**Background**
Builders of small robots and handling machines buy finished joints and bolt them into their own arms, legs and grippers. They need a compact 12 V brushless smart servo motor, controlled over RS485, that fits the brackets and leads they already stock. We make small precision drives.

**Goals**
- Lift 2.8 kg on a 100 mm arm (2.75 N m rated) for a minute at a time, and give 8.3 N m at stall for a few seconds.
- Turn at 60 rpm unloaded, without end stops.
- Report the absolute output angle in 4,096 steps a turn.
- Show no more than 0.6° of free play at the output.
- Weigh less than 250 g.

**Constraints**
- 1,500 a year. Works cost up to €170 each, with no more than €15,000 for tooling.
- Overall, at most 38 mm wide, 70 mm high and 70 mm deep.
- Fixed brackets clasp two faces 47 mm apart. Each face needs six M3 threads: columns 28 mm apart, rows 12 mm above and 16 and 44 mm below the output axis.
- Swinging brackets bolt to two coaxial turning faces 55.4 mm apart, one driven. Each has eight M3 threads on a 21 mm circle. Some builders fit only the driven side.
- Spare output horns in the field have a 15-tooth spline, 7.6 mm across, and an M3 centre screw.
- Bus leads have four-way plugs that fit Molex 5268 headers. One socket in each side lets servos be chained.
- Dry indoor use from -20 to 70 °C, with some dust. Grit that enters at the sockets must not reach the moving parts.
- Our gear machines are hobbers; we have no gear shaper. Assembly is by hand with small presses.

## Design

**What the joint has to carry**

The rated case is 2.8 kg × 9.81 × 0.1 m = 2.75 N m. Stall is 8.3 N m, or 83 N at the end of the same arm. A builder may use only the driven face, so the output bearings must take that overhang alone.

I choose a bought coreless brushless motor, 22 mm across and 25 mm long, with 47 mN m at stall and 15,300 rpm at 12 V. Reaching 60 rpm takes 255:1 at most, and less to leave something for drag.

**Fitting motor and gears between faces 47 mm apart**

An in-line planetary drive is the obvious alternative. The motor takes 25 mm, two output bearings 9 mm and the rear wall 1.8 mm. That leaves 11.2 mm for four stages of 4:1, or 2.8 mm each with planets and carrier, and the motor would stand between the output shaft's end and the angle sensor. It loses.

A worm would save stages, but at 50 % efficiency the motor gives only 0.047 × 243.5 × 0.5 = 5.7 N m.

I therefore set the motor parallel to the output, at the other end of the case. The depth adds up as 15 mm gear cover, 3.5 mm to the back of the deck, 25 mm motor, 1.7 mm air and 1.8 mm rear floor: 47 mm. The boards stand beside the motor, behind the output shaft.

**Five meshes on three axles**

| Mesh | Module | Teeth |
|---|---|---|
| Motor to gear 1 | 0.3 | 13 / 45 |
| Gear 1 to 2 | 0.4 | 12 / 35 |
| Gear 2 to 3 | 0.4 | 11 / 36 |
| Gear 3 to 4 | 0.6 | 11 / 38 |
| Gear 4 to output | 0.8 | 15 / 32 |

The product is 243.5:1. With 47 teeth on gear 1 it would be 254.3:1, and 15,300 / 254.3 = 60.2 rpm unloaded would leave almost nothing for the drag of the grease. Gear 1 rides on gear 3's spindle; an axle of its own would need two more bushes and their bored seats.

To reach 8.3 N m the train must pass 8.3 / (0.047 × 243.5) = 73 %, or 94 % a mesh. With MoS2 grease I expect about 95 % a mesh, which gives 8.9 N m at 20 °C. With oil I estimate 6.9 N m, so the grease is part of the design.

The output gear is 27.2 mm across and turns in a 27.8 mm bore, which leaves 3.1 mm of case on each side. Its tooth load at stall is 8.3 N m / 12.8 mm = 648 N.

**Gears that a hob can cut**

A hob cannot run out against a larger wheel, and we have no shaper. Each compound gear is therefore a pinion and a separate wheel. The pinion's teeth continue into the wheel, turned down, and serve as its driving spline.

The pinions, the output gear and wheels 2 to 4 are case-hardened 16MnCr5. Hardening moves a broached spline, so each hardened wheel centres on a ground step and retaining compound fills the spline's play. The first wheel carries little load. It stays in toughened 42CrMo4 and is pressed straight onto its spline.

Gear 4 turns on a bought hardened 4 mm pin. Even with both tooth loads added in one direction, the pin bends at about 330 MPa. Its press fit in the aluminium cover is only 2.4 mm long and may let go when warm, so a 0.8 mm lip behind the deck shuts it in, clear of the control board. Gears 2 and 3 run in four flanged bronze bushes.

**Output shaft and its bearings**

The gear pushes with 648 / cos 20° = 690 N between bearings 14 mm apart. With the 83 N arm load added at the horn's face, in the worst direction, the front bearing carries 265 + 123 = 388 N and the rear one 425 + 40 = 465 N. An 8 × 16 × 4 mm bearing in front and a flanged 10 × 19 × 5 mm one behind have static reserves of about 1.5 and 1.8. Every 10 mm that the load hangs further out in front adds 59 N to each.

The front bearing locates the shaft: it is bonded against the cover's lip, and the horn's hub clamps its inner ring. The rear one floats, with its flange 0.1 mm off the deck.

The weakest shaft section is the spline: 6.3 mm at the root, with an M3 thread inside. Stall twists it to 178 MPa.

**The two turning faces**

The horn and idler disc are turned from 6061-T6. The idler runs on a bronze bush over a boss of the rear cover, kept on by a washer and screw. Both discs are 26 mm across and 2.5 mm thick at the rim. At stall each of the horn's eight bracket screws takes 8.3 / 0.0105 / 8 = 99 N.

**Angle without an end stop**

A potentiometer has a dead gap and a wearing track. A 12-bit magnetic sensor on the control board reads a magnet in the shaft's end instead. A brass sleeve keeps the magnet away from the shaft's steel, which would short its poles.

**A milled case**

Three die-casting dies would break the €15,000 tooling limit, and the castings would still need their bearing seats machined. At 1,500 a year I mill all three case parts from 6061-T6 and anodise them black.

Milling asks for rounded inside corners, 2.1 mm in the covers and about 3 mm in the middle case's deep rooms. The gear cover's seats are bored in one set-up, as are the deck's. Two dowels align the parts; one sits in a slot, so it only sets the angle.

The socket windows open at the front seam, next to the gears. A 0.2 mm stainless shield, laser-cut and sealed to the deck, roofs both.

**Current, boards and wires**

The control board carries both sockets, wired in parallel, and the sensor. The drive board sits behind it on 8 mm pillars and holds the motor's half bridges. Four header pins a pole carry 12 A, and two contacts a phase carry 9 A, against 7.9 A at stall.

Twelve wires run from the motor's rear cap to two plugs. The phase wires have a slack loop so that their plug can be drawn. No wire crosses a moving joint.

**Assembly and service**

1. With the gear cover face down, fit pin, bushes and front bearing, then gear 4, the output shaft and gears 3, 2 and 1, and grease them.
2. Fit bushes, dowels, motor and shield to the middle case and lower it on.
3. From the rear, fit the control board, then the drive board and the plugs.
4. Close the rear cover, then fit the idler and the horn.

Five screws open the rear for the electronics. The horn comes off after one screw.

**Check against the brief**

- Stall torque: missed in the heat. I expect 8.9 N m with grease at 20 °C, to be tested, but copper gains 0.39 % resistance a kelvin, which at 70 °C leaves 8.9 / 1.2 = 7.4 N m. It takes a motor with more stall torque.
- Rated torque for a minute: to be tested. The motor draws 2.7 A, and the winding loses 2.7² × 12 / 7.9 = 11.1 W, which warms the whole servo by about 4 K a minute. The winding itself gets hotter, and its peak at 70 °C has to be worked out. Longer runs need a mount that draws heat away. A thermistor lets the firmware cut the drive.
- Speed: to be tested. 15,300 / 243.5 = 62.8 rpm before drag, so the grease may take 47 × (1 - 60 / 62.8) = 2.1 mN m at the motor before the output falls below 60 rpm. Rated load slows it by about a third.
- Endless turning and 4,096 steps: met; nothing stops the shaft, and 12 bits give 2^12 = 4,096.
- Control over RS485: not shown. The transceiver is not in the model yet, and it and the firmware have to be worked out.
- Free play: to be tested. The teeth give 0.27°, and with the axles' play I estimate 0.49°.
- Mass: to be weighed; 215 g nominal, and an estimated 227 g with both discs fitted, only 9 % below 250 g.
- Size: met, 34 × 62 mm, and 63 mm deep over both centre screws, against 38 × 70 × 70 mm.
- Brackets and leads: met, with faces 47 and 55.4 mm apart and threads and sockets as given, but chaining is missed for loaded servos, whose current could overheat the plugs.
- Spare horns: 15 teeth, 7.6 mm and M3 are as given, but the tooth form is assumed and has to be measured on a horn from the field. One whose hub falls short of the front bearing leaves the shaft 0.1 mm of end float.
- Grit: missed at the rear bearing. Behind the deck it has only metal shields, which leave a gap for fine grit, and it needs rubber seals. The deck's shield closes the path from the sockets to the gears; to be tested. The windows stay open, so the boards are not protected from dust or water and need a lacquer.
- -20 to 70 °C: to be tested.
- Tooling and works cost: not costed; both need quotes before release. Milling without dies, bought bearings and pin, and one bush design used four times serve them.

Four needs are missed and must be cured before release: stall torque in the heat, keeping grit out of the rear bearing, chaining loaded servos, and holding back a raised arm when the power goes. The model that follows has none of the cures yet. The sockets bear 3 A continuously, so stall may last only seconds and each loaded servo needs its own supply lead. Two loaded servos in a chain draw 2 × 2.7 = 5.4 A and could overheat the plugs: each socket needs an electronic cut-out that passes 7.9 A for a few seconds but only 3 A for longer. That saves the plugs but cannot feed a loaded chain, so the buyer must be asked whether separate supply leads will do. Its circuit, and the control board's room for both, have to be worked out. The present fuse guards only the servo's own motor, and one that survives a stall would pass 5.4 A for too long. 
There is no brake, so a raised arm would fall whenever the drive is off and the motor's phases are open. When the firmware cuts a hot motor's drive, it therefore turns on the lower transistors of all three half bridges. That shorts the phases, and the rated load sinks at only 62.8 × 2.75 / (0.047 × 243.5) = 15 rpm. When the power goes or the controller stops, nothing holds those transistors on and the arm can still fall: the drive board needs a circuit that shorts the phases without a supply, and that circuit and its room have to be worked out.

design.py (build123d, millimetres) builds the pieces and their assembly, and ends with product, the parts list, where each made piece names the folder of its shop programs. Its other words: bodies: what moves as one, the first standing still; joins: how the copies of a body hold; joints: a tree, each at 0 in the pose drawn; couples: gears, screws, belts and cables; cables: drawn only; order: each copy with the way it comes from, and how far; show: about six seconds of the product at work; stands: false if it is held, hung or bolted down; mounted: what a wall, door or bench holds; part_of: the larger machine; yearly: how many are made in a year; spec: the ratings, loads, sizes and flows of such a product; drives: what moves each axis; tools: tool points with their payload; tolerances: datums, sizes and fits that matter, by piece. Part 1 of 2:

FILE: design.py
"""Brushless smart bus servo: 12 V, 8.3 N m, 243.5:1, RS485, in a milled three-part case."""

import math
from collections import namedtuple

from build123d import *


# Pieces are drawn as seen from the horn: X right, Y up, Z toward the viewer. A depth (_AT) counts from the front face.
# The U-brackets and bus leads are accessories and are left off; the case and both discs have the holes for them.

# ---- Case
WIDTH, HEIGHT, DEPTH = 34, 62, 47
CORNER_R, EDGE_BREAK, SEAM_BREAK, LEAD_IN = 3, 0.4, 0.1, 0.3
COVER_T, REAR_T = 15, 9
MIDDLE_T = DEPTH - COVER_T - REAR_T
REAR_AT = COVER_T + MIDDLE_T
OUTPUT = (0, 47)
MOUNT_X, MOUNT_ROWS = 14, (3, 31, 59)  # M3 on a 28 mm grid, in both faces
MOUNTS = [(side * MOUNT_X, y) for side in (-1, 1) for y in MOUNT_ROWS]
UPPER_SCREW, LOWER_SCREW, SIDE_SCREW = (MOUNT_X, 54.5), (9.5, MOUNT_ROWS[0]), (13, 21)
FRONT_SCREWS = [(side * x, y) for x, y in (UPPER_SCREW, LOWER_SCREW) for side in (-1, 1)]
REAR_SCREWS = [*FRONT_SCREWS, SIDE_SCREW]
HEAD_SEAT_D, HEAD_SEAT_DEEP, HEAD_SEAT_BREAK, SCREW_CLEAR_D = 4.4, 2.2, 0.2, 2.3
WINDOW_Y, WINDOW_W, WINDOW_DEEP = HEIGHT / 2, 12.7, 5.3
VENT_D, THREAD_MOUTH = 1.5, 0.1

# ---- Inside of the case
FLOOR, COVER_WALL, WALL = 1.8, 1.5, 1.8
COVER_FILLET, CAVITY_FILLET, WINDOW_FILLET = 2.1, 3.1, 1.6
SEAT_BOSS_R, MOUNT_BOSS_R, THREAD_BOSS_R = 2.85, 2.3, 2.1
BOSS_AT, BEARING_BOSS_D, PIN_BOSS_D, BUSH_BOSS_D = 4.3, 19, 8.4, 6.4
GEAR_ROOM_D, GEAR_ROOM_AT = 27.8, 8.2
SEAT_FLOOR, SHAFT_HOLE_D = 0.9, 14.2
DECK_SINK, DECK_T, WINDOW_X = 0.25, 3.5, 5.3  # the deck's front and back, from the seam
DECK_AT = COVER_T + DECK_SINK
SHIELD_W, SHIELD_H, SHIELD_T, SHIELD_GAP = 32.4, 15.2, 0.2, 0.1
PLUG_RELIEF = 1  # the rear cover's side bosses end this far behind the seam, clear of the Hall plug
CRADLE_H, CRADLE_TOP, CRADLE_PLAY = 6, 23, 0.2
REGISTER_RIM, REGISTER_H, REGISTER_PLAY, REGISTER_R, RIM_GAP = 1, 1, 0.1, 2.1, 0.05
DOWELS, DOWEL_D, DOWEL_L = [(MOUNT_X, MOUNT_ROWS[2]), (-MOUNT_X, MOUNT_ROWS[0])], 2.5, 10  # they enter before bearing, pin and journals
DOWEL_DEEP, DOWEL_SLOT = DOWEL_L / 2 + 1, 0.4
MOUNT_THREAD, FRONT_THREAD, REAR_THREAD = 5, 6, 5
FRONT_SCREW_L, REAR_SCREW_L, SMALL_SCREW_L, CENTRE_SCREW_L = 18, 12, 5, 6

# ---- Fits
BUSH_PRESS, PIN_PRESS, RING_PRESS = 0.025, 0.02, 0.005
RING_SLIP, RING_BOND = 0.01, 0.03
SLIP, RUNNING, BOND, END_PLAY, BOUGHT_PLAY = 0.02, 0.012, 0.05, 0.15, 0.1  # RUNNING: ground journals in sized bores; it adds to the backlash
AXIS_ZONE, THRUST_BAND = 0.02, 0.02  # where the axes may lie; plus or minus on each of the six faces that set an end play
PITCH = {2: 0.4, 2.5: 0.45, 3: 0.5}  # ISO metric coarse
DRILL_POINT = 140

# ---- Horn and idler
DISC_D, DISC_T, DISC_GAP, DISC_BREAK = 26, 2.5, 1.7, 0.3
DISC_PCD, DISC_HOLES, DISC_THREAD = 21, 8, 3
HORN_ANGLE, HORN_SCREW_ANGLE = 7.3, 20
HORN_HUB_D, HORN_HUB_H, HORN_HUB_BREAK, HORN_MOUTH_D = 11, 2.3, 0.5, 8.3  # the hub clamps the front bearing's inner ring
HORN_WASHER, IDLER_WASHER = (11, 3.2, 1), (13.5, 2.7, 1)  # outside, bore, thickness
SPLINE_D, SPLINE_TEETH, SPLINE_ROOT_D = 7.6, 15, 6.3
SPLINE_GROOVE = 1  # round-bottomed grooves, since a hob has no room to run out
SPLINE_PRESS = 0.01  # on the flanks: its screw draws the horn on, and it cannot rock
IDLER_BOSS_D, IDLER_BOSS_H = 8, 5.3
IDLER_HUB_D, IDLER_HUB_H, IDLER_SPIGOT_H = IDLER_WASHER[0], 0.7, 0.8
IDLER_BUSH_D, IDLER_FLANGE_T, IDLER_PLAY, IDLER_END_PLAY, IDLER_PRESS = 10, 1, 0.08, 0.2, 0.05

# ---- Gear train
Gear = namedtuple("Gear", "module teeth shift backlash", defaults=[0.02])
PINIONS = [Gear(0.3, 13, 0.4), Gear(0.4, 12, 0.4), Gear(0.4, 11, 0.4), Gear(0.6, 11, 0.4, 0.015), Gear(0.8, 15, 0.25, 0.015)]  # motor, gears 1 to 4
WHEELS = [None, Gear(0.3, 45, -0.4), Gear(0.4, 35, -0.4), Gear(0.4, 36, -0.4), Gear(0.6, 38, -0.4, 0.015), Gear(0.8, 32, 0, 0.01)]  # gears 1 to 4, output
RATIO = math.prod(wheel.teeth / pinion.teeth for pinion, wheel in zip(PINIONS, WHEELS[1:]))  # 243.5
PRESSURE_ANGLE, ROOT_ROUND = 20, 0.3
THRUST_T = 0.5
STACK_FRONT, STACK_REAR = BOSS_AT + THRUST_T, DECK_AT - THRUST_T - END_PLAY  # the room between the thrust faces, less the end play
PINION_AT = [(13.2, 16.5), (10.9, 13.2), (8.3, 11.2), (STACK_FRONT, 8.5), (8.1, STACK_REAR)]  # depths of the teeth; the wheels pass 0.4 apart
WHEEL_T = [None, 1.1, 1.6, 2.3, 3.2, 5.3]
STUB_D = [None, 5, 4.7, 6.9, 12.6]  # each pinion's teeth, turned down, are the spline that drives its wheel
SPIGOTS, SPLINE_PLAY = {2: (5, 0.7), 3: (7.5, 1), 4: (13.2, 1.4)}, 0.1  # diameter, length: a hardened wheel is pressed on this ground step, the soft one on the spline
STUB_PRESS = [None, 0.025, 0.025, 0.03, 0.04]
STUB_PROUD = [None, 0.3, 0, 0.1, 0.1]  # the first wheel's teeth pass over the flange of gear 2's bush
STUB_BREAK, STUB_ROOT = 0.15, 0.5  # the wheel's ribs stay STUB_ROOT modules off the pinion's root
GEAR_3_ANGLE, GEAR_2_ANGLE, MOTOR_ANGLE = -59, 222, 185  # each axis as seen from the one that it drives
JOURNAL_D, COLLAR_D, JOURNAL_AT, JOURNAL_BREAK = 2.5, 3.5, (1.8, 17.9), 0.3
BORE_BREAK, COLLAR_CONE = 0.2, 0.4  # lead-ins of the bores, and of the spindle that gear 1 is slid onto
GEAR_1_BORE, GEAR_1_PLAY = 3, 0.04  # its wheel's press fit closes the bore by 0.015
BUSH_D, BUSH_L, BUSH_FLANGE_D, BUSH_BREAK = 4, 2.8, 5, 0.3
PIN_D, PIN_L, PIN_AT, THRUST_WASHER_D = 4, 17.8, 1.2, 8
PIN_END_GAP, PIN_LIP_W, PIN_LIP_T = 0.2, 6, 0.8  # a lip behind the deck shuts the pin in
PIN_SEAT_DEEP = PIN_AT + PIN_L + PIN_END_GAP - COVER_T  # from the seam

# ---- Output shaft
Bearing = namedtuple("Bearing", "bore outside width")
FRONT_BEARING, FRONT_BEARING_AT = Bearing(8, 16, 4), HORN_HUB_H - DISC_GAP  # 688ZZ W4, the narrow one; it locates the shaft, and the cover's lip takes a pull on the horn
REAR_BEARING, REAR_FLANGE_D, REAR_FLANGE_T, REAR_FLOAT = Bearing(10, 19, 5), 21, 1, 0.1  # F6800ZZ; it floats, and its flange stops a blow on the horn
REAR_BEARING_AT = DECK_AT - REAR_FLOAT - REAR_FLANGE_T
FRONT_SEAT_D, REAR_SEAT_D = FRONT_BEARING.outside + RING_BOND, REAR_BEARING.outside + RING_SLIP
FRONT_JOURNAL_D, REAR_JOURNAL_D = FRONT_BEARING.bore - RING_SLIP, REAR_BEARING.bore + RING_PRESS  # g5, k5
SHAFT_TIP_AT, SPLINE_END_AT, SHOULDER_AT = -4, FRONT_BEARING_AT - LEAD_IN, FRONT_BEARING_AT + FRONT_BEARING.width
OUTPUT_GEAR_AT, SHAFT_END_AT = 8.6, 17.4
SHAFT_BODY_D, SHAFT_COLLAR_D, SHAFT_FILLET, SHAFT_THREAD = 9.6, 12, 1, 6
MAGNET_D, MAGNET_T, SLEEVE_D, SLEEVE_FLOOR, SLEEVE_FILLET, MAGNET_AT = 6, 2.5, 8.4, 1.2, 0.5, 15.4  # 40 mT at the sensor, which needs 30 to 90

# ---- Motor
MOTOR_D, MOTOR_L, MOTOR_PILOT_D, MOTOR_PILOT_H, MOTOR_SHAFT_D, MOTOR_FLAT = 22, 25, 6, 1.5, 2, 0.2
MOTOR_AT = COVER_T + DECK_T
MOTOR_PCD, MOTOR_SCREW_ANGLE, MOTOR_SCREW_L, MOTOR_HEAD_D, MOTOR_SINK_D, MOTOR_THREAD = 17, 60, 6, 4.48, 4.6, 3.4  # ISO 10642 M2 head
MOTOR_END_T, STATOR_BORE, ROTOR_D, MOTOR_PLAY = 4, 13, 12.2, 0.03
LEAD_NOTCH_W, LEAD_NOTCH_T, LEAD_NOTCH_R = 9, 3.6, 9.6
PHASE_WIRE_D, PHASE_WIRE_AT, PHASE_SLACK, HALL_WIRE_D, HALL_WIRE_AT = 1.3, 41, 4, 0.6, 42.7

# ---- Boards, drawn as seen from the rear about the output axis
BOARD_T, BOARD_GAP, BOARD_FOOT = 1.6, 0.3, 24.6
CONTROL_AT = COVER_T + WINDOW_DEEP
PILLAR_AF, PILLAR_H, PILLAR_STUD, PILLAR_THREAD = 3.5, 8, 5, 4.5
DRIVE_AT = CONTROL_AT + BOARD_T + PILLAR_H
PILLARS, BOARD_SCREW, LEDGE_TOP, BOARD_HOLE_D = [(-12.3, 41.3), (12.3, 41.3)], (0, 33.3), 50, 2.2
HEADER, HEADER_PITCH, HEADER_WAYS, HEADER_HOLE_D = (0, 57), 2, 10, 0.8
HEADER_H, RECEPTACLE_H, RECEPTACLE_DEEP, HEADER_PIN_D, HEADER_POST, HEADER_TAIL = 2, 4.5, 4, 0.5, 5, 2.2
PHASE_SOCKET, PHASE_PITCH, PHASE_SIZE, PHASE_FRONT, PHASE_PLUG_OUT = (-1.4, 31), 2, (16, 2, 7.6), 4.2, 2  # Molex Pico-Lock 2.0, its mouth away from the motor
HALL_SOCKET, HALL_PITCH, HALL_SIZE, HALL_PLUG_OUT = (10.9, 32.6), 1, (8, 2.9, 4.25), 2  # JST SH
LEAD_WAYS = [k - 2.5 for k in range(6)]  # of either plug, in pitches from its middle
PLUG_WALL, PLUG_PLAY, PLUG_NOSE, BARB, BARB_W, BARB_AT = 0.35, 0.05, 0.7, 0.3, 0.6, 1.2

# ---- Bus sockets: Molex Mini-SPOX 5268-04A
SOCKET_W, SOCKET_H, SOCKET_L, SOCKET_TAIL, SOCKET_WALL, SOCKET_KEY = 12.4, 4.9, 6.6, 1.3, 0.7, 1.3
SOCKET_PITCH, SOCKET_PIN_D, SOCKET_PIN_H, SOCKET_PIN_LEG, SOCKET_HOLE_D = 2.5, 0.64, 2.6, 3, 0.85
SOCKET_SLIT_W, SOCKET_SLIT_L, SOCKET_PIN_POINT = 0.3, 3, 0.2
SOCKET_MOUTH_X = 14.7
SOCKET_ROW_X = SOCKET_MOUTH_X - SOCKET_L
SOCKET_WAYS = [(k - 1.5) * SOCKET_PITCH for k in range(4)]


def polar(centre, distance, angle):
    return centre[0] + distance * math.cos(math.radians(angle)), centre[1] + distance * math.sin(math.radians(angle))


def centre_distance(k):
    """From pinion k to the wheel that it drives."""
    pinion, wheel = PINIONS[k], WHEELS[k + 1]
    return pinion.module * ((pinion.teeth + wheel.teeth) / 2 + pinion.shift + wheel.shift)


GEAR_4 = polar(OUTPUT, centre_distance(4), -90)
GEAR_3 = polar(GEAR_4, centre_distance(3), GEAR_3_ANGLE)  # gear 1 turns on gear 3's spindle
GEAR_2 = polar(GEAR_3, centre_distance(2), GEAR_2_ANGLE)
MOTOR = polar(GEAR_3, centre_distance(0), MOTOR_ANGLE)
AXES = [MOTOR, GEAR_3, GEAR_2, GEAR_3, GEAR_4, OUTPUT]
MOTOR_HOLES = [polar((0, 0), MOTOR_PCD / 2, MOTOR_SCREW_ANGLE + turn) for turn in (0, 180)]
MOTOR_SCREWS = [(MOTOR[0] + x, MOTOR[1] + y) for x, y in MOTOR_HOLES]


def gear_angles():
    """How far each gear is turned, motor first, so that every tooth lies in a gap."""
    angles = [HORN_ANGLE]
    for k in range(4, -1, -1):
        (x0, y0), (x1, y1) = AXES[k + 1], AXES[k]
        line = math.degrees(math.atan2(y1 - y0, x1 - x0))
        angles.insert(0, line + 180 + (180 - (angles[0] - line) * WHEELS[k + 1].teeth) / PINIONS[k].teeth)
    return angles


def tip_d(gear):
    return gear.module * (gear.teeth + 2 + 2 * gear.shift)


def root_d(gear):
    return gear.module * (gear.teeth - 2.5 + 2 * gear.shift)


def stub_minor_d(k):
    return root_d(PINIONS[k]) + 2 * STUB_ROOT * PINIONS[k].module


def tap_drill(size):
    return size - PITCH[size]


def drill_depth(size, thread):
    return thread + 3 * PITCH[size]


def point_length(d):
    return d / 2 / math.tan(math.radians(DRILL_POINT / 2))


def on_board(point):
    """A place in the case, in a board's own coordinates."""
    return OUTPUT[0] - point[0], point[1] - OUTPUT[1]


def below(depth):
    return Plane.XY.offset(-depth)


# ---------------------------------------------------------------- shared sketches and cutters

UPRIGHT, HANGING = (Align.CENTER, Align.CENTER, Align.MIN), (Align.CENTER, Align.CENTER, Align.MAX)


def half_section(*points):
    """A profile of (radius, z) points, to revolve about Z."""
    with BuildSketch(Plane.XZ) as section:
        Polygon(*points, align=None)
    return section.sketch


def toothed(gear, outside=None, root=None, play=0):
    """Involute teeth, the first on +X; outside and root cut them down to a spline."""
    module, teeth, shift, backlash = gear
    pressure = math.radians(PRESSURE_ANGLE)
    base, top, foot = module * teeth / 2 * math.cos(pressure), (outside or tip_d(gear)) / 2, (root or root_d(gear)) / 2
    thickness = module * (math.pi / 2 + 2 * shift * math.tan(pressure)) - backlash - play
    involute = lambda angle: math.tan(angle) - angle
    half = lambda r: math.degrees(thickness / (module * teeth) + involute(pressure) - involute(math.acos(min(1, base / r))))
    start = foot if root else max(base, foot + ROOT_ROUND * module)
    radii = (start, (start + top) / 2, top)
    with BuildSketch() as outline:
        with BuildLine():
            for k in range(teeth):
                middle = 360 * k / teeth
                rising, falling = ([polar((0, 0), r, middle + way * half(r)) for r in radii] for way in (-1, 1))
                ThreePointArc(*rising)
                ThreePointArc(rising[2], polar((0, 0), top, middle), falling[2])
                ThreePointArc(*falling[::-1])
                ThreePointArc(falling[0], polar((0, 0), foot, middle + 180 / teeth), polar((0, 0), start, middle + 360 / teeth - half(start)))
        make_face()
    return outline.sketch


def output_spline(tip_play=0, flank_press=0):
    with BuildSketch() as spline:
        Circle((SPLINE_D + tip_play) / 2)
        with PolarLocations(SPLINE_ROOT_D / 2 + SPLINE_GROOVE, SPLINE_TEETH):
            SlotCenterToCenter(SPLINE_GROOVE, SPLINE_GROOVE + flank_press, mode=Mode.SUBTRACT)
    return spline.sketch


def horn_spline():
    return output_spline(SLIP, SPLINE_PRESS)


def tapped_hole(size, thread, mouth=0):
    """Cutter for a blind tapped hole that runs down from z = 0."""
    core, deep, r = tap_drill(size), drill_depth(size, thread), size / 2
    start = [(r + mouth, 0), (r, -mouth)] if mouth else [(r, 0)]
    with BuildPart() as hole:
        revolve(half_section((0, 0), *start, (r, -thread), (core / 2, -thread), (core / 2, -deep), (0, -deep - point_length(core))), Axis.Z)
    return hole.part


def seat(d, deep, mouth=LEAD_IN):
    """Cutter for a bore with a lead-in that runs down from z = 0."""
    with BuildPart() as hole:
        revolve(half_section((0, 0), (d / 2 + mouth, 0), (d / 2, -mouth), (d / 2, -deep), (0, -deep)), Axis.Z)
    return hole.part


def case_outline(inset=0, radius=CORNER_R):
    with BuildSketch() as outline:
        with Locations((0, HEIGHT / 2)):
            RectangleRounded(WIDTH - 2 * inset, HEIGHT - 2 * inset, radius)
    return outline.sketch


def case_room(wall, boss_r, bosses, fillet_r):
    """The room inside a case part: corner posts round the screws, further (place, radius) bosses, and the cutter's radius."""
    with BuildSketch() as room:
        with Locations((0, HEIGHT / 2)):
            Rectangle(WIDTH - 2 * wall, HEIGHT - 2 * wall)
        for side in (-1, 1):
            with Locations((side * (UPPER_SCREW[0] - boss_r + WIDTH / 2), UPPER_SCREW[1] - boss_r + HEIGHT / 2),
                           (side * (LOWER_SCREW[0] - boss_r + WIDTH / 2), LOWER_SCREW[1] + boss_r - HEIGHT / 2)):
                RectangleRounded(WIDTH, HEIGHT, boss_r, mode=Mode.SUBTRACT)
        for (x, y), radius in bosses:
            with Locations((x + math.copysign(WIDTH / 2, x), y)):
                SlotCenterToCenter(WIDTH, 2 * radius, mode=Mode.SUBTRACT)
        offset(amount=-fillet_r)
        offset(amount=fillet_r)
    return room.sketch


SIDE_BOSSES = [((side * MOUNT_X, MOUNT_ROWS[1]), MOUNT_BOSS_R) for side in (-1, 1)]


def cover_room():
    return case_room(COVER_WALL, SEAT_BOSS_R, SIDE_BOSSES, COVER_FILLET)


def middle_room():
    return case_room(WALL, THREAD_BOSS_R, [(SIDE_SCREW, THREAD_BOSS_R)], CAVITY_FILLET)


def rear_room(side_bosses=SIDE_BOSSES):
    return case_room(WALL, SEAT_BOSS_R, [*side_bosses, (SIDE_SCREW, SEAT_BOSS_R)], COVER_FILLET)


def cover_spine():
    """The raised rib that carries the bearing, the pin and both bushes."""
    with BuildSketch() as spine:
        with Locations(OUTPUT):
            Circle(BEARING_BOSS_D / 2)
        for a, b, wide in ((OUTPUT, GEAR_4, PIN_BOSS_D), (GEAR_4, GEAR_3, BUSH_BOSS_D), (GEAR_3, GEAR_2, BUSH_BOSS_D)):
            SlotCenterPoint((Vector(a) + Vector(b)) / 2, b, wide)
        offset(amount=COVER_FILLET)
        offset(amount=-COVER_FILLET)
    return spine.sketch


def cover_floor():
    """Between the rib and the walls; above the output's axis the cover stays thick."""
    with BuildSketch() as floor:
        add(cover_room())
        add(cover_spine(), mode=Mode.SUBTRACT)
        with Locations(OUTPUT):
            Rectangle(WIDTH, HEIGHT, align=(Align.CENTER, Align.MIN), mode=Mode.SUBTRACT)
        offset(amount=-(COVER_FILLET - SEAM_BREAK / 2))
        offset(amount=COVER_FILLET - SEAM_BREAK / 2)
    return floor.sketch


def dowel_slot():
    """The second dowel only clocks the cover: its hole is long toward the first."""
    with BuildSketch() as slot:
        with Locations(DOWELS[1]):
            SlotCenterToCenter(DOWEL_SLOT, DOWEL_D + SLIP, rotation=Vector(1, 0).get_angle(Vector(DOWELS[0]) - Vector(DOWELS[1])))
    return slot.sketch


def deck_front():
    """The sunk floor of the gear room, with the shield's seat."""
    with BuildSketch() as floor:
        add(case_room(COVER_WALL, SEAT_BOSS_R, [], COVER_FILLET))
        with Locations((0, WINDOW_Y)):
            RectangleRounded(SHIELD_W + 2 * SHIELD_GAP, SHIELD_H + 2 * SHIELD_GAP, WINDOW_FILLET)
    return floor.sketch


def shield_outline():
    with BuildSketch() as outline:
        with Locations((0, WINDOW_Y)):
            Rectangle(SHIELD_W, SHIELD_H)
        with Locations((GEAR_4[0], GEAR_4[1] - SHIELD_H / 2)):
            SlotCenterToCenter(SHIELD_H, THRUST_WASHER_D + 4 * SHIELD_GAP, rotation=90, mode=Mode.SUBTRACT)
        fillet(outline.vertices().filter_by(lambda corner: not math.isclose(corner.Y, GEAR_4[1])), WINDOW_FILLET)
        with Locations(OUTPUT):
            Circle(REAR_FLANGE_D / 2 + 2 * SHIELD_GAP, mode=Mode.SUBTRACT)
    return outline.sketch


def board_room(gap=0):
    """The middle case's room above the motor cradle's top."""
    with BuildSketch() as room:
        add(middle_room())
        Rectangle(WIDTH, 2 * CRADLE_TOP, mode=Mode.SUBTRACT)
        offset(amount=-(CAVITY_FILLET - SEAM_BREAK))
        offset(amount=CAVITY_FILLET - SEAM_BREAK - gap)
    return room.sketch


def deck_room():
    """The room between deck and control board, with a ledge for the board on each wall."""
    with BuildSketch() as room:
        add(board_room())
        for x, y in PILLARS:
            with Locations((x + math.copysign(WIDTH / 2 - MOUNT_BOSS_R, x), (y + LEDGE_TOP) / 2)):
                RectangleRounded(WIDTH, LEDGE_TOP - y + 2 * MOUNT_BOSS_R, MOUNT_BOSS_R, mode=Mode.SUBTRACT)
        offset(amount=-(CAVITY_FILLET - SEAM_BREAK / 2))
        offset(amount=CAVITY_FILLET - SEAM_BREAK / 2)
    return room.sketch


def pin_lip():
    """The foot of the board's post reaches over half of the gear pin's end; the open half vents the seat."""
    with BuildSketch() as lip:
        SlotCenterPoint((Vector(GEAR_4) + Vector(BOARD_SCREW)) / 2, BOARD_SCREW, PIN_LIP_W)
        with Locations(GEAR_4):
            Rectangle(WIDTH, HEIGHT, align=(Align.CENTER, Align.MAX), mode=Mode.SUBTRACT)
    return lip.sketch


def windows():
    with BuildSketch() as slots:
        with Locations(*[(side * (WINDOW_X + WIDTH / 2), WINDOW_Y) for side in (-1, 1)]):
            RectangleRounded(WIDTH, WINDOW_W, WINDOW_FILLET)
    return slots.sketch


def board_outline():
    """Both boards: the case's room, less the motor."""
    with BuildSketch() as outline:
        add(board_room(BOARD_GAP))
        Rectangle(WIDTH, 2 * BOARD_FOOT, mode=Mode.SUBTRACT)
        with Locations(MOTOR):
            Circle(MOTOR_D / 2 + 2 * BOARD_GAP, mode=Mode.SUBTRACT)
    with BuildSketch() as turned_over:
        add(outline.sketch.moved(Location((0, -OUTPUT[1]))).mirror(Plane.YZ))
    return turned_over.sketch


def ends(part, index):
    """The outer edges of the lowest (0) or highest (-1) face."""
    return part.faces().filter_by(Plane.XY).sort_by(Axis.Z)[index].outer_wire().edges()


def circle_at(part, d, z):
    return [edge for edge in part.edges().filter_by(GeomType.CIRCLE) if math.isclose(edge.radius, d / 2) and math.isclose(edge.center().Z, z)]


# ---------------------------------------------------------------- case


def make_gear_cover():
    with BuildPart() as cover:
        extrude(case_outline(), -COVER_T)
        chamfer(ends(cover, -1), EDGE_BREAK)
        chamfer(ends(cover, 0), SEAM_BREAK)
        extrude(below(BOSS_AT) * cover_room(), -COVER_T, dir=(0, 0, 1), mode=Mode.SUBTRACT)
        extrude(below(FLOOR) * cover_floor(), FLOOR - BOSS_AT, dir=(0, 0, 1), mode=Mode.SUBTRACT)
        with BuildSketch(below(GEAR_ROOM_AT)):
            with Locations(OUTPUT):
                Circle(GEAR_ROOM_D / 2)
        extrude(amount=-COVER_T, mode=Mode.SUBTRACT)
        with Locations(OUTPUT):
            Hole(SHAFT_HOLE_D / 2)
        with Locations(GEAR_4):
            Hole(VENT_D / 2)
        with Locations(*MOUNTS):
            add(tapped_hole(3, MOUNT_THREAD, THREAD_MOUTH), mode=Mode.SUBTRACT)
        with Locations(*FRONT_SCREWS):
            Hole(SCREW_CLEAR_D / 2)
            add(seat(HEAD_SEAT_D, HEAD_SEAT_DEEP, HEAD_SEAT_BREAK), mode=Mode.SUBTRACT)
        for at, d, floor in ((OUTPUT, FRONT_SEAT_D, FRONT_BEARING_AT), (GEAR_4, PIN_D - PIN_PRESS, SEAT_FLOOR),
                             (GEAR_3, BUSH_D, SEAT_FLOOR), (GEAR_2, BUSH_D, SEAT_FLOOR)):
            with Locations((*at, -BOSS_AT)):
                add(seat(d, BOSS_AT - floor), rotation=(180, 0, 0), mode=Mode.SUBTRACT)
        with Locations((*DOWELS[0], -COVER_T)):
            add(seat(DOWEL_D + SLIP, DOWEL_DEEP), rotation=(180, 0, 0), mode=Mode.SUBTRACT)
        extrude(below(COVER_T) * dowel_slot(), DOWEL_DEEP, mode=Mode.SUBTRACT)
        chamfer(cover.edges(Select.LAST).group_by(Axis.Z)[0], LEAD_IN)
    return cover.part


def make_middle_case():
    with BuildPart() as case:
        extrude(case_outline(), RIM_GAP - MIDDLE_T)  # the rear cover seats on the posts, not on the rim
        chamfer(ends(case, -1) + ends(case, 0), SEAM_BREAK)
        for room, floor in ((case_outline(REGISTER_RIM, REGISTER_R), MIDDLE_T - REGISTER_H), (middle_room(), DECK_T + CRADLE_H),
                            (board_room(), WINDOW_DEEP), (deck_room(), DECK_T)):
            extrude(below(floor) * room, -MIDDLE_T, dir=(0, 0, 1), mode=Mode.SUBTRACT)
        with BuildSketch(below(DECK_T)):
            with Locations(MOTOR):
                Circle((MOTOR_D + CRADLE_PLAY) / 2)
        extrude(amount=-MIDDLE_T, mode=Mode.SUBTRACT)
        with BuildSketch(below(DECK_T)):
            with Locations(BOARD_SCREW):
                Circle(MOUNT_BOSS_R)
        extrude(amount=DECK_T - WINDOW_DEEP)
        extrude(below(DECK_T) * pin_lip(), DECK_T - PIN_SEAT_DEEP - PIN_LIP_T, dir=(0, 0, 1))
        extrude(windows(), -WINDOW_DEEP, dir=(0, 0, 1), mode=Mode.SUBTRACT)
        extrude(deck_front(), -DECK_SINK, dir=(0, 0, 1), mode=Mode.SUBTRACT)
        for at, d, floor in ((OUTPUT, REAR_SEAT_D, DECK_T), (GEAR_4, PIN_D + SLIP, PIN_SEAT_DEEP), (GEAR_3, BUSH_D, DECK_T), (GEAR_2, BUSH_D, DECK_T)):
            with Locations((*at, -DECK_SINK)):
                add(seat(d, floor - DECK_SINK), mode=Mode.SUBTRACT)
        with Locations(MOTOR):
            Hole(MOTOR_PILOT_D / 2, DECK_T)
        with Locations(*[(*at, -DECK_SINK) for at in MOTOR_SCREWS]):
            CounterSinkHole(SCREW_CLEAR_D / 2, MOTOR_SINK_D / 2, DECK_T - DECK_SINK, 90)
        with Locations(*PILLARS, BOARD_SCREW):
            Hole(1, WINDOW_DEEP)  # M2, through
        with Locations(*DOWELS):
            add(seat(DOWEL_D - PIN_PRESS, DOWEL_DEEP), mode=Mode.SUBTRACT)
        with Locations(*FRONT_SCREWS):
            add(tapped_hole(2, FRONT_THREAD), mode=Mode.SUBTRACT)
        with Locations(*[(*at, REGISTER_H - MIDDLE_T) for at in REAR_SCREWS]):
            add(tapped_hole(2, REAR_THREAD), rotation=(180, 0, 0), mode=Mode.SUBTRACT)
    return case.part


def make_deck_shield():
    """Roofs both socket windows: grease and wear stay in the gear room, and grit stays out."""
    with BuildPart() as shield:
        extrude(shield_outline(), SHIELD_T, dir=(0, 0, 1))
    return shield.part


def register_outline():
    return case_outline(REGISTER_RIM + REGISTER_PLAY / 2, REGISTER_R)


def make_rear_cover():
    with BuildPart() as cover:
        extrude(case_outline(), -REAR_T)
        chamfer(ends(cover, 0), EDGE_BREAK)
        chamfer(ends(cover, -1), SEAM_BREAK)
        extrude(register_outline(), REGISTER_H)
        chamfer(ends(cover, -1), LEAD_IN)
        extrude(below(REAR_T - FLOOR) * rear_room(), REAR_T, dir=(0, 0, 1), mode=Mode.SUBTRACT)
        extrude(below(PLUG_RELIEF) * rear_room(side_bosses=[]), REAR_T, dir=(0, 0, 1), mode=Mode.SUBTRACT)
        with BuildSketch(below(REAR_T)):
            with Locations(OUTPUT):
                Circle((IDLER_BOSS_D - IDLER_PLAY) / 2)
        extrude(amount=-IDLER_BOSS_H)
        chamfer(ends(cover, 0), LEAD_IN)
        with Locations(OUTPUT):
            Hole(2.5 / 2)  # M2.5, through
        with Locations(*REAR_SCREWS):
            Hole(SCREW_CLEAR_D / 2)
        with Locations(*[(*at, -REAR_T) for at in REAR_SCREWS]):
            add(seat(HEAD_SEAT_D, HEAD_SEAT_DEEP, HEAD_SEAT_BREAK), rotation=(180, 0, 0), mode=Mode.SUBTRACT)
        with Locations(*[(*at, -REAR_T) for at in MOUNTS]):
            add(tapped_hole(3, MOUNT_THREAD, THREAD_MOUTH), rotation=(180, 0, 0), mode=Mode.SUBTRACT)
    return cover.part


# ---------------------------------------------------------------- horn and idler


def make_horn():
    with BuildPart() as horn:
        with BuildSketch():
            Circle(DISC_D / 2)
        extrude(amount=-DISC_T)
        chamfer(horn.edges().filter_by(GeomType.CIRCLE), DISC_BREAK)
        with BuildSketch(below(DISC_T)):
            Circle(HORN_HUB_D / 2)
        extrude(amount=-HORN_HUB_H)
        chamfer(ends(horn, 0), HORN_HUB_BREAK)
        with PolarLocations(DISC_PCD / 2, DISC_HOLES):
            add(seat(DISC_THREAD, DISC_T, THREAD_MOUTH), mode=Mode.SUBTRACT)
        extrude(horn_spline(), -(DISC_T + HORN_HUB_H), dir=(0, 0, 1), mode=Mode.SUBTRACT)
        with Locations((0, 0, -DISC_T - HORN_HUB_H)):
            Cone(HORN_MOUTH_D / 2, 0, HORN_MOUTH_D / 2, align=UPRIGHT, mode=Mode.SUBTRACT)
    return horn.part


def centre_washer(outside, bore, thickness):
    with BuildPart() as washer:
        with BuildSketch():
            Circle(outside / 2)
        extrude(amount=thickness)
        chamfer(ends(washer, -1), thickness / 5)
        Hole(bore / 2)
    return washer.part


def make_horn_washer():
    return centre_washer(*HORN_WASHER)


def make_idler_washer():
    return centre_washer(*IDLER_WASHER)


def make_idler_disc():
    with BuildPart() as disc:
        with BuildSketch():
            Circle(DISC_D / 2)
        extrude(amount=-DISC_T)
        chamfer(disc.edges().filter_by(GeomType.CIRCLE), DISC_BREAK)
        with BuildSketch(Plane.XY.offset(IDLER_SPIGOT_H)):
            Circle(IDLER_HUB_D / 2)
        extrude(amount=-(IDLER_SPIGOT_H + DISC_T + IDLER_HUB_H))
        with Locations((0, 0, -DISC_T - IDLER_HUB_H)):
            add(seat(IDLER_BUSH_D, IDLER_BOSS_H), rotation=(180, 0, 0), mode=Mode.SUBTRACT)
        with PolarLocations(DISC_PCD / 2, DISC_HOLES):
            add(seat(DISC_THREAD, DISC_T, THREAD_MOUTH), mode=Mode.SUBTRACT)
    return disc.part


def flanged_bush(bore, outside, length, flange_d, flange_t):
    """The flange lies below z = 0, the body above; the shaft comes in through the flange."""
    with BuildPart() as bush:
        with BuildSketch():
            Circle(flange_d / 2)
        extrude(amount=-flange_t)
        with BuildSketch():
            Circle(outside / 2)
        extrude(amount=length)
        chamfer(ends(bush, -1), BUSH_BREAK)
        with Locations((0, 0, -flange_t)):
            add(seat(bore, flange_t + length, BORE_BREAK), rotation=(180, 0, 0), mode=Mode.SUBTRACT)
    return bush.part


IDLER_BUSH_L = IDLER_BOSS_H - IDLER_FLANGE_T - IDLER_END_PLAY


def make_idler_bush():
    return flanged_bush(IDLER_BOSS_D, IDLER_BUSH_D + IDLER_PRESS, IDLER_BUSH_L, IDLER_HUB_D, IDLER_FLANGE_T)


def make_gear_bush():
    return flanged_bush(JOURNAL_D, BUSH_D + BUSH_PRESS, BUSH_L, BUSH_FLANGE_D, THRUST_T)


# ---------------------------------------------------------------- gears


def stub_length(k):
    return WHEEL_T[k] + STUB_PROUD[k]


def pinion_length(k):
    return PINION_AT[k][1] - PINION_AT[k][0]


def press_seat(k):
    """Diameter and length of the step that wheel k is pressed on."""
    return SPIGOTS.get(k, (STUB_D[k], stub_length(k)))


def stub_profile(k, stock=0):
    """(diameter, z) from the stub's end to the shoulder that the wheel seats on; stock is left on the press seat."""
    (d, length), top = press_seat(k), stub_length(k)
    spline = [(STUB_D[k] - 2 * STUB_BREAK, top), (STUB_D[k], top - STUB_BREAK), (STUB_D[k], length)] if k in SPIGOTS else []
    step = [(d - 2 * STUB_BREAK, length), (d + stock, length - STUB_BREAK - stock / 2), (d + stock, 0)]
    return [*dict.fromkeys(spline + step)]


def stub_socket(k):
    over = SPLINE_PLAY if k in SPIGOTS else -STUB_PRESS[k]
    return toothed(PINIONS[k], STUB_D[k] + over, stub_minor_d(k), -over / 2)


def wheel(k):
    """Stands on z = 0, the face that seats on its pinion's teeth."""
    with BuildPart() as blank:
        extrude(toothed(WHEELS[k]), WHEEL_T[k])
        extrude(stub_socket(k), WHEEL_T[k], mode=Mode.SUBTRACT)
        if k in SPIGOTS:
            d, length = SPIGOTS[k]
            add(seat(d - STUB_PRESS[k], length + STUB_BREAK, STUB_BREAK), rotation=(180, 0, 0), mode=Mode.SUBTRACT)
    return blank.part


def pinion(k, bore=None):
    """The working teeth lie below z = 0, the stub for the wheel above."""
    with BuildPart() as blank:
        extrude(below(pinion_length(k)) * toothed(PINIONS[k]), pinion_length(k) + stub_length(k))
        clear = tip_d(PINIONS[k])
        revolve(half_section(*[(d / 2, z) for d, z in stub_profile(k)], (clear, 0), (clear, stub_length(k))), Axis.Z, mode=Mode.SUBTRACT)
        if bore:
            Hole(bore / 2)
            chamfer(circle_at(blank, bore, -pinion_length(k)) + circle_at(blank, bore, stub_length(k)), BORE_BREAK)
    return blank.part


def pinion_shaft(k, collar_d, cone=0):
    """A pinion cut on its own spindle, with a ground journal at each end; the collar's rear end may be a cone."""
    front, rear, first, last = (depth - PINION_AT[k][1] for depth in (*JOURNAL_AT, STACK_FRONT, STACK_REAR))
    journal, collar = (JOURNAL_D - RUNNING) / 2, collar_d / 2
    with BuildPart() as shaft:
        revolve(half_section((0, front), (journal, front), (journal, first), (collar, first), (collar, last - cone),
                             (journal, last), (journal, rear), (0, rear)), Axis.Z)
        chamfer(ends(shaft, 0) + ends(shaft, -1), JOURNAL_BREAK)
        add(pinion(k))
    return shaft.part


def motor_shaft_section(play=0):
    with BuildSketch() as section:
        Circle((MOTOR_SHAFT_D + play) / 2)
        with Locations((MOTOR_SHAFT_D - MOTOR_FLAT + play / 2, 0)):
            Rectangle(MOTOR_SHAFT_D, MOTOR_SHAFT_D, mode=Mode.SUBTRACT)
    return section.sketch


def make_motor_pinion():
    """The teeth are chamfered at the end that slides into mesh."""
    tip = tip_d(PINIONS[0]) / 2
    with BuildPart() as blank:
        extrude(toothed(PINIONS[0]), pinion_length(0))
        revolve(half_section((tip - BORE_BREAK, 0), (tip + LEAD_IN, 0), (tip + LEAD_IN, LEAD_IN + BORE_BREAK)), Axis.Z, mode=Mode.SUBTRACT)
        extrude(motor_shaft_section(BOND), pinion_length(0), mode=Mode.SUBTRACT)
    return blank.part


def make_first_pinion():
    return pinion(1, GEAR_1_BORE)


def make_second_pinion_shaft():
    return pinion_shaft(2, COLLAR_D)


def make_third_pinion_shaft():
    return pinion_shaft(3, GEAR_1_BORE - GEAR_1_PLAY, COLLAR_CONE)


def make_fourth_pinion():
    return pinion(4, PIN_D + RUNNING)


def make_first_wheel():
    return wheel(1)


def make_second_wheel():
    return wheel(2)


def make_third_wheel():
    return wheel(3)


def make_fourth_wheel():
    return wheel(4)


SLEEVE_AT = MAGNET_AT - SLEEVE_FLOOR
OUTPUT_GEAR_END = OUTPUT_GEAR_AT + WHEEL_T[5]


def make_output_shaft():
    """z = 0 lies in the case's front face."""
    front, rear, body, collar = (d / 2 for d in (FRONT_JOURNAL_D, REAR_JOURNAL_D, SHAFT_BODY_D, SHAFT_COLLAR_D))
    with BuildPart() as shaft:
        revolve(half_section((0, -SPLINE_END_AT), (SPLINE_D / 2, -SPLINE_END_AT), (front, -FRONT_BEARING_AT), (front, -SHOULDER_AT),
                             (body, -SHOULDER_AT), (body, -OUTPUT_GEAR_END), (collar, -OUTPUT_GEAR_END), (collar, -REAR_BEARING_AT), (rear, -REAR_BEARING_AT),
                             (rear, LEAD_IN - SHAFT_END_AT), (rear - LEAD_IN, -SHAFT_END_AT), (0, -SHAFT_END_AT)), Axis.Z)
        extrude(below(OUTPUT_GEAR_AT) * toothed(WHEELS[5]), -WHEEL_T[5])
        fillet(circle_at(shaft, SHAFT_BODY_D, -OUTPUT_GEAR_AT), SHAFT_FILLET)
        extrude(below(SPLINE_END_AT) * output_spline(), SPLINE_END_AT - SHAFT_TIP_AT, dir=(0, 0, 1))
        r, tip = SPLINE_D / 2, -SHAFT_TIP_AT
        revolve(half_section((r - 2 * LEAD_IN, tip + LEAD_IN), (r + LEAD_IN, tip + LEAD_IN), (r + LEAD_IN, tip - 2 * LEAD_IN)), Axis.Z, mode=Mode.SUBTRACT)
        with Locations((0, 0, tip)):
            add(tapped_hole(3, SHAFT_THREAD), mode=Mode.SUBTRACT)
        with Locations((0, 0, -SHAFT_END_AT)):
            add(seat(SLEEVE_D, SHAFT_END_AT - SLEEVE_AT), rotation=(180, 0, 0), mode=Mode.SUBTRACT)
        fillet(circle_at(shaft, SLEEVE_D, -SLEEVE_AT), SLEEVE_FILLET)
    return shaft.part


def make_magnet_sleeve():
    """Holds the magnet away from the shaft's steel, which would short its poles, and proud of the shaft's end."""
    with BuildPart() as sleeve:
        with BuildSketch():
            Circle((SLEEVE_D - BOND) / 2)
        extrude(amount=SLEEVE_FLOOR + MAGNET_T)
        chamfer(ends(sleeve, 0), SLEEVE_FILLET)
        with Locations((0, 0, SLEEVE_FLOOR + MAGNET_T)):
            add(seat(MAGNET_D + BOND, MAGNET_T), mode=Mode.SUBTRACT)
    return sleeve.part


# ---------------------------------------------------------------- boards


def header_pins():
    return [((k - (HEADER_WAYS - 1) / 2) * HEADER_PITCH, row * HEADER_PITCH / 2) for k in range(HEADER_WAYS) for row in (-1, 1)]


def bare_board():
    with BuildPart() as board:
        extrude(board_outline(), BOARD_T, dir=(0, 0, 1))
        with Locations(*map(on_board, PILLARS)):
            Hole(BOARD_HOLE_D / 2)
        with Locations(on_board(HEADER)):
            with Locations(*header_pins()):
                Hole(HEADER_HOLE_D / 2)
    return board.part


def make_control_board():
    with BuildPart() as board:
        add(bare_board())
        with Locations(on_board(BOARD_SCREW)):
            Hole(BOARD_HOLE_D / 2)
        with Locations(*[on_board((side * SOCKET_ROW_X, WINDOW_Y + way)) for side in (-1, 1) for way in SOCKET_WAYS]):
            Hole(SOCKET_HOLE_D / 2)
    return board.part


def make_drive_board():
    return bare_board()


# ---------------------------------------------------------------- bought parts



def shank(d, length):
    with BuildPart() as screw:
        Cylinder(d / 2, length, align=HANGING)
        chamfer(ends(screw, 0), 0.12 * d)
    return screw.part


def make_cap_screw(length):
    """ISO 4762 M2."""
    with BuildPart() as screw:
        Cylinder(1.9, 2, align=UPRIGHT)
        chamfer(ends(screw, -1), 0.15)
        with BuildSketch(Plane.XY.offset(2)):
            RegularPolygon(0.75, 6, major_radius=False)
        extrude(amount=-1.1, mode=Mode.SUBTRACT)
        add(shank(2, length))
    return screw.part


def make_pan_screw(d, length):
    """ISO 7045, cross recess."""
    head_d, head_h = {2: (4, 1.6), 2.5: (5, 2.1), 3: (5.6, 2.4)}[d]
    with BuildPart() as cross:
        with BuildSketch(Plane.XY.offset(head_h)):
            Rectangle(head_d, 0.25 * d)
            Rectangle(0.25 * d, head_d)
            Rectangle(0.5 * d, 0.5 * d, rotation=45)
        extrude(amount=-head_h)
        revolve(half_section((0, head_h), (0.3 * head_d, head_h), (0.15 * d, 0.25 * head_h), (0, 0.25 * head_h)), Axis.Z, mode=Mode.INTERSECT)
    with BuildPart() as screw:
        Cylinder(head_d / 2, head_h, align=UPRIGHT)
        fillet(ends(screw, -1), head_h / 2)
        add(cross.part, mode=Mode.SUBTRACT)
        add(shank(d, length))
    return screw.part


def make_motor_screw():
    """ISO 10642 M2."""
    with BuildPart() as screw:
        add(shank(2, MOTOR_SCREW_L))
        Cone(1, MOTOR_HEAD_D / 2, MOTOR_HEAD_D / 2 - 1, align=HANGING)
        with BuildSketch():
            RegularPolygon(0.65, 6, major_radius=False)
        extrude(amount=-0.9, mode=Mode.SUBTRACT)
    return screw.part


def make_pin(d, length, edge):
    with BuildPart() as pin:
        Cylinder(d / 2, length, align=UPRIGHT)
        chamfer(pin.edges().filter_by(GeomType.CIRCLE), edge)
    return pin.part


def make_ring(bore, outside, width, flange=None):
    with BuildPart() as ring:
        Cylinder(outside / 2, width, align=UPRIGHT)
        chamfer(ring.edges().filter_by(GeomType.CIRCLE), 0.1)
        if flange:
            Cylinder(flange[0] / 2, flange[1], align=UPRIGHT)
        Hole(bore / 2)
    return ring.part


def make_bearing(bearing, flange=None):
    """Inner and outer ring."""
    split = bearing.bore + (bearing.outside - bearing.bore) / 3
    return make_ring(bearing.bore, split, bearing.width), make_ring(split + BOUGHT_PLAY, bearing.outside, bearing.width, flange)


def make_pillar():
    with BuildPart() as pillar:
        with BuildSketch():
            RegularPolygon(PILLAR_AF / 2, 6, major_radius=False)
        extrude(amount=PILLAR_H)
        add(shank(2, PILLAR_STUD))
        with Locations((0, 0, PILLAR_H)):
            Hole(1, PILLAR_THREAD)
    return pillar.part


def make_motor_stator():
    """Can, ironless winding and end caps, the rear one notched for the leads; z = 0 is the mounting face."""
    with BuildPart() as can:
        Cylinder(MOTOR_D / 2, MOTOR_L, align=HANGING)
        Cylinder((MOTOR_PILOT_D - SLIP) / 2, MOTOR_PILOT_H, align=UPRIGHT)
        chamfer(can.edges().filter_by(GeomType.CIRCLE).group_by(SortBy.RADIUS)[-1] + ends(can, -1), LEAD_IN)
        with Locations((0, LEAD_NOTCH_R, -MOTOR_L)):
            Box(LEAD_NOTCH_W, MOTOR_D, LEAD_NOTCH_T, align=(Align.CENTER, Align.MIN, Align.MIN), mode=Mode.SUBTRACT)
        with Locations((0, 0, -MOTOR_END_T)):
            Cylinder(STATOR_BORE / 2, MOTOR_L - 2 * MOTOR_END_T, align=HANGING, mode=Mode.SUBTRACT)
        Hole((MOTOR_SHAFT_D + MOTOR_PLAY) / 2, MOTOR_L - 1)
        with Locations(*MOTOR_HOLES):
            Hole(1, MOTOR_THREAD)
    return can.part


def make_motor_rotor():
    with BuildPart() as rotor:
        with Locations((0, 0, MOTOR_AT - PINION_AT[0][1])):
            add(shank(MOTOR_SHAFT_D, MOTOR_AT - PINION_AT[0][1] + MOTOR_L - 1 - BOUGHT_PLAY))
        extrude(Plane.XY.offset(MOTOR_AT - PINION_AT[0][1]) * motor_shaft_section(), pinion_length(0))
        chamfer(ends(rotor, -1), STUB_BREAK)
        with Locations((0, 0, -MOTOR_END_T - BOUGHT_PLAY)):
            Cylinder(ROTOR_D / 2, MOTOR_L - 2 * (MOTOR_END_T + BOUGHT_PLAY), align=HANGING)
    return rotor.part


def make_socket_pin():
    """The leg stands on the origin and the post points along +X."""
    with BuildPart() as pin:
        with BuildLine(Plane.XZ) as path:
            FilletPolyline((0, -SOCKET_PIN_LEG), (0, SOCKET_PIN_H), (SOCKET_L - SOCKET_WALL, SOCKET_PIN_H), radius=SOCKET_PIN_D)
        with BuildSketch(below(SOCKET_PIN_LEG)):
            Circle(SOCKET_PIN_D / 2)
        sweep(path=path.line)
        chamfer(pin.faces().sort_by(Axis.X)[-1].edges(), SOCKET_PIN_POINT)
    return pin.part

def make_bus_socket():
    """Stands on the board, its row of legs along Y and its mouth toward +X; one corner is cut as the key."""
    with BuildPart() as housing:
        with BuildSketch(Plane.YZ.offset(-SOCKET_TAIL)) as outside:
            Rectangle(SOCKET_W, SOCKET_H, align=(Align.CENTER, Align.MIN))
            chamfer(outside.vertices().group_by(Axis.Y)[-1].sort_by(Axis.X)[0], SOCKET_KEY)
        extrude(amount=SOCKET_TAIL + SOCKET_L)
        with BuildSketch(Plane.YZ.offset(SOCKET_L)):
            add(outside.sketch_local)
            offset(amount=-SOCKET_WALL)
        extrude(amount=SOCKET_TAIL + SOCKET_WALL / 2 - SOCKET_L, mode=Mode.SUBTRACT)
        with Locations((-SOCKET_TAIL, 0)):
            Box(SOCKET_TAIL + SOCKET_WALL, SOCKET_W - 2 * SOCKET_KEY, SOCKET_H, align=(Align.MIN, Align.CENTER, Align.MIN), mode=Mode.SUBTRACT)
        with Locations((SOCKET_L, 0, SOCKET_PIN_H)):
            Box(2 * SOCKET_SLIT_L, SOCKET_W, SOCKET_SLIT_W, mode=Mode.SUBTRACT)
        with BuildSketch(Plane.YZ):
            with Locations(*[(way, SOCKET_PIN_H) for way in SOCKET_WAYS]):
                Circle(SOCKET_PIN_D / 2)
        extrude(amount=SOCKET_L, mode=Mode.SUBTRACT)
    return housing.part


def make_header():
    with BuildPart() as header:
        Box(HEADER_WAYS * HEADER_PITCH, 2 * HEADER_PITCH, HEADER_H, align=UPRIGHT)
        with Locations(*[(*at, -HEADER_TAIL) for at in header_pins()]):
            Cylinder(HEADER_PIN_D / 2, HEADER_TAIL + HEADER_H + HEADER_POST, align=UPRIGHT)
    return header.part


def make_receptacle():
    with BuildPart() as receptacle:
        Box(HEADER_WAYS * HEADER_PITCH, 2 * HEADER_PITCH, RECEPTACLE_H, align=UPRIGHT)
        with Locations(*header_pins()):
            Cylinder(HEADER_PIN_D / 2, HEADER_TAIL, align=HANGING)
        with Locations(*[(*at, RECEPTACLE_H) for at in header_pins()]):
            Hole(HEADER_HOLE_D / 2, RECEPTACLE_DEEP)
    return receptacle.part


def plug_section(wide, high, play):
    """A plug's nose, with one corner cut as the key."""
    with BuildSketch() as section:
        Rectangle(wide - 2 * PLUG_WALL - play, high - 2 * PLUG_WALL - play)
        chamfer(section.vertices().sort_by(Axis((0, 0, 0), (1, 1, 0)))[-1], PLUG_WALL)
    return section.sketch


def make_lead_socket(wide, high, long):
    """The mouth lies at z = 0 and looks up."""
    with BuildPart() as socket:
        Box(wide, high, long, align=HANGING)
        extrude(plug_section(wide, high, 0), -PLUG_NOSE * long, mode=Mode.SUBTRACT)
        with Locations((0, 0, PLUG_PLAY - BARB_AT)):
            Box(wide, BARB_W + 2 * PLUG_PLAY, 4 * BARB, align=HANGING, mode=Mode.SUBTRACT)
    return socket.part


def make_lead_plug(wide, high, long, grip):
    with BuildPart() as plug:
        Box(wide, high, grip, align=UPRIGHT)
        extrude(plug_section(wide, high, PLUG_PLAY), PLUG_PLAY - PLUG_NOSE * long)
        with BuildSketch(Plane.XZ):
            side = (wide - PLUG_PLAY) / 2 - PLUG_WALL
            Polygon((-side - BARB, -BARB_AT), (-side, -BARB_AT - 3 * BARB), (side, -BARB_AT - 3 * BARB), (side + BARB, -BARB_AT), align=None)
        extrude(amount=BARB_W / 2, both=True)
    return plug.part


# ---------------------------------------------------------------- places


def spot(at, depth):
    return [at[0], depth, at[1]]


def forward(at, depth, turn=0):
    """The piece's +Z points to the horn; turn is anticlockwise as seen from there."""
    return Location(spot(at, depth), (90, 0, turn))


def rearward(at, depth, turn=0):
    return forward(at, depth, turn) * Location((0, 0, 0), (180, 0, 0))


def boardwise(at, depth):
    """The piece's +Z points to the rear and its +Y up."""
    return rearward(at, depth, 180)


ORIGIN = (0, 0)
TURN = gear_angles()
HORN_AT = -DISC_GAP - DISC_T
IDLER_AT = DEPTH + DISC_GAP + DISC_T
DRIVE_TOP = DRIVE_AT + BOARD_T
PHASE_MOUTH, PHASE_AT = (PHASE_SOCKET[0], PHASE_SOCKET[1] + PHASE_FRONT), DRIVE_TOP + PHASE_SIZE[1] / 2
PHASE_PLACE = Location(spot(PHASE_MOUTH, PHASE_AT))
HALL_PLACE = rearward(HALL_SOCKET, DRIVE_TOP + HALL_SIZE[2], 90)
SOCKET_PLACES = [forward((side * SOCKET_ROW_X, WINDOW_Y), CONTROL_AT, 90 - 90 * side) for side in (1, -1)]

if __name__ == "__main__":
    front_screw, rear_screw, board_screw = make_cap_screw(FRONT_SCREW_L), make_cap_screw(REAR_SCREW_L), make_pan_screw(2, SMALL_SCREW_L)
    front_inner, front_outer = make_bearing(FRONT_BEARING)
    rear_inner, rear_outer = make_bearing(REAR_BEARING, (REAR_FLANGE_D, REAR_FLANGE_T))
    gear_bush, thrust_washer = make_gear_bush(), make_ring(PIN_D + BOUGHT_PLAY, THRUST_WASHER_D, THRUST_T)
    dowel, motor_screw, pillar = make_pin(DOWEL_D, DOWEL_L, DOWEL_D / 10), make_motor_screw(), make_pillar()
    bus_socket, socket_pin = make_bus_socket(), make_socket_pin()
    assembly = Compound(children=[
        forward(ORIGIN, COVER_T) * make_middle_case(),  # Middle case-1
        forward(ORIGIN, 0) * make_gear_cover(),  # Gear cover-1
        forward(ORIGIN, REAR_AT) * make_rear_cover(),  # Rear cover-1
        forward(ORIGIN, DECK_AT) * make_deck_shield(),  # Deck shield-1
        *[forward(at, HEAD_SEAT_DEEP) * front_screw for at in FRONT_SCREWS],  # Front case screw
        *[rearward(at, DEPTH - HEAD_SEAT_DEEP) * rear_screw for at in REAR_SCREWS],  # Rear case screw
        *[rearward(at, COVER_T - DOWEL_L / 2) * dowel for at in DOWELS],  # Dowel
        forward(OUTPUT, 0, HORN_ANGLE) * make_output_shaft(),  # Output shaft-1
        rearward(OUTPUT, FRONT_BEARING_AT) * front_inner,  # Front bearing inner ring-1
        rearward(OUTPUT, FRONT_BEARING_AT) * front_outer,  # Front bearing outer ring-1
        rearward(OUTPUT, REAR_BEARING_AT) * rear_inner,  # Rear bearing inner ring-1
        rearward(OUTPUT, REAR_BEARING_AT) * rear_outer,  # Rear bearing outer ring-1
        rearward(OUTPUT, SLEEVE_AT) * make_magnet_sleeve(),  # Magnet sleeve-1
        rearward(OUTPUT, MAGNET_AT) * make_pin(MAGNET_D, MAGNET_T, 0.15),  # Encoder magnet-1
        forward(OUTPUT, HORN_AT, HORN_ANGLE) * make_horn(),  # Horn-1
        forward(OUTPUT, HORN_AT) * make_horn_washer(),  # Horn washer-1
        forward(OUTPUT, HORN_AT - HORN_WASHER[2], HORN_SCREW_ANGLE) * make_pan_screw(3, CENTRE_SCREW_L),  # Horn screw, thread lock-1
        rearward(OUTPUT, DEPTH + IDLER_FLANGE_T) * make_idler_bush(),  # Idler bush-1
        rearward(OUTPUT, IDLER_AT) * make_idler_disc(),  # Idler disc-1
        rearward(OUTPUT, DEPTH + IDLER_BOSS_H) * make_idler_washer(),  # Idler washer-1
        rearward(OUTPUT, DEPTH + IDLER_BOSS_H + IDLER_WASHER[2]) * make_pan_screw(2.5, CENTRE_SCREW_L),  # Idler screw, thread lock-1
        rearward(GEAR_4, PIN_AT) * make_pin(PIN_D, PIN_L, PIN_D / 10),  # Gear pin-1
        *[rearward(GEAR_4, depth) * thrust_washer for depth in (DECK_AT - THRUST_T, BOSS_AT)],  # Thrust washer
        *[rearward(at, DECK_AT) * gear_bush for at in (GEAR_3, GEAR_2)],  # Gear bush
        *[forward(at, BOSS_AT) * gear_bush for at in (GEAR_3, GEAR_2)],  # Gear bush
        forward(GEAR_4, PINION_AT[4][0], TURN[4]) * make_fourth_pinion(),  # Fourth pinion-1
        forward(GEAR_4, PINION_AT[4][0], TURN[4]) * make_fourth_wheel(),  # Fourth wheel-1
        rearward(GEAR_3, PINION_AT[3][1], TURN[3]) * make_third_pinion_shaft(),  # Third pinion shaft-1
        rearward(GEAR_3, PINION_AT[3][1], TURN[3]) * make_third_wheel(),  # Third wheel-1
        rearward(GEAR_2, PINION_AT[2][1], TURN[2]) * make_second_pinion_shaft(),  # Second pinion shaft-1
        rearward(GEAR_2, PINION_AT[2][1], TURN[2]) * make_second_wheel(),  # Second wheel-1
        rearward(GEAR_3, PINION_AT[1][1], TURN[1]) * make_first_pinion(),  # First pinion-1
        rearward(GEAR_3, PINION_AT[1][1], TURN[1]) * make_first_wheel(),  # First wheel-1
        rearward(MOTOR, PINION_AT[0][0], TURN[0]) * make_motor_pinion(),  # Motor pinion-1
        forward(MOTOR, MOTOR_AT) * make_motor_stator(),  # Motor stator-1
        forward(MOTOR, MOTOR_AT, TURN[0]) * make_motor_rotor(),  # Motor rotor-1
        *[forward(at, DECK_AT + (MOTOR_SINK_D - MOTOR_HEAD_D) / 2) * motor_screw for at in MOTOR_SCREWS],  # Motor screw, thread lock
        boardwise(OUTPUT, CONTROL_AT) * make_control_board(),  # Control board-1
        *[place * bus_socket for place in SOCKET_PLACES],  # Bus socket
        *[place * Location((0, way)) * socket_pin for place in SOCKET_PLACES for way in SOCKET_WAYS],  # Bus socket pin
        boardwise(HEADER, CONTROL_AT + BOARD_T) * make_header(),  # Board header-1
        *[rearward(at, CONTROL_AT + BOARD_T) * pillar for at in PILLARS],  # Board pillar, thread lock
        rearward(BOARD_SCREW, CONTROL_AT + BOARD_T) * board_screw,  # Board screw, thread lock-1
        boardwise(OUTPUT, DRIVE_AT) * make_drive_board(),  # Drive board-1
        forward(HEADER, DRIVE_AT) * make_receptacle(),  # Board receptacle-1
        *[rearward(at, DRIVE_TOP) * board_screw for at in PILLARS],  # Board screw, thread lock
        PHASE_PLACE * make_lead_socket(*PHASE_SIZE),  # Phase socket-1
        PHASE_PLACE * make_lead_plug(*PHASE_SIZE, PHASE_PLUG_OUT),  # Phase plug-1
        HALL_PLACE * make_lead_socket(*HALL_SIZE),  # Hall socket-1
        HALL_PLACE * make_lead_plug(*HALL_SIZE, HALL_PLUG_OUT),  # Hall plug-1
    ])
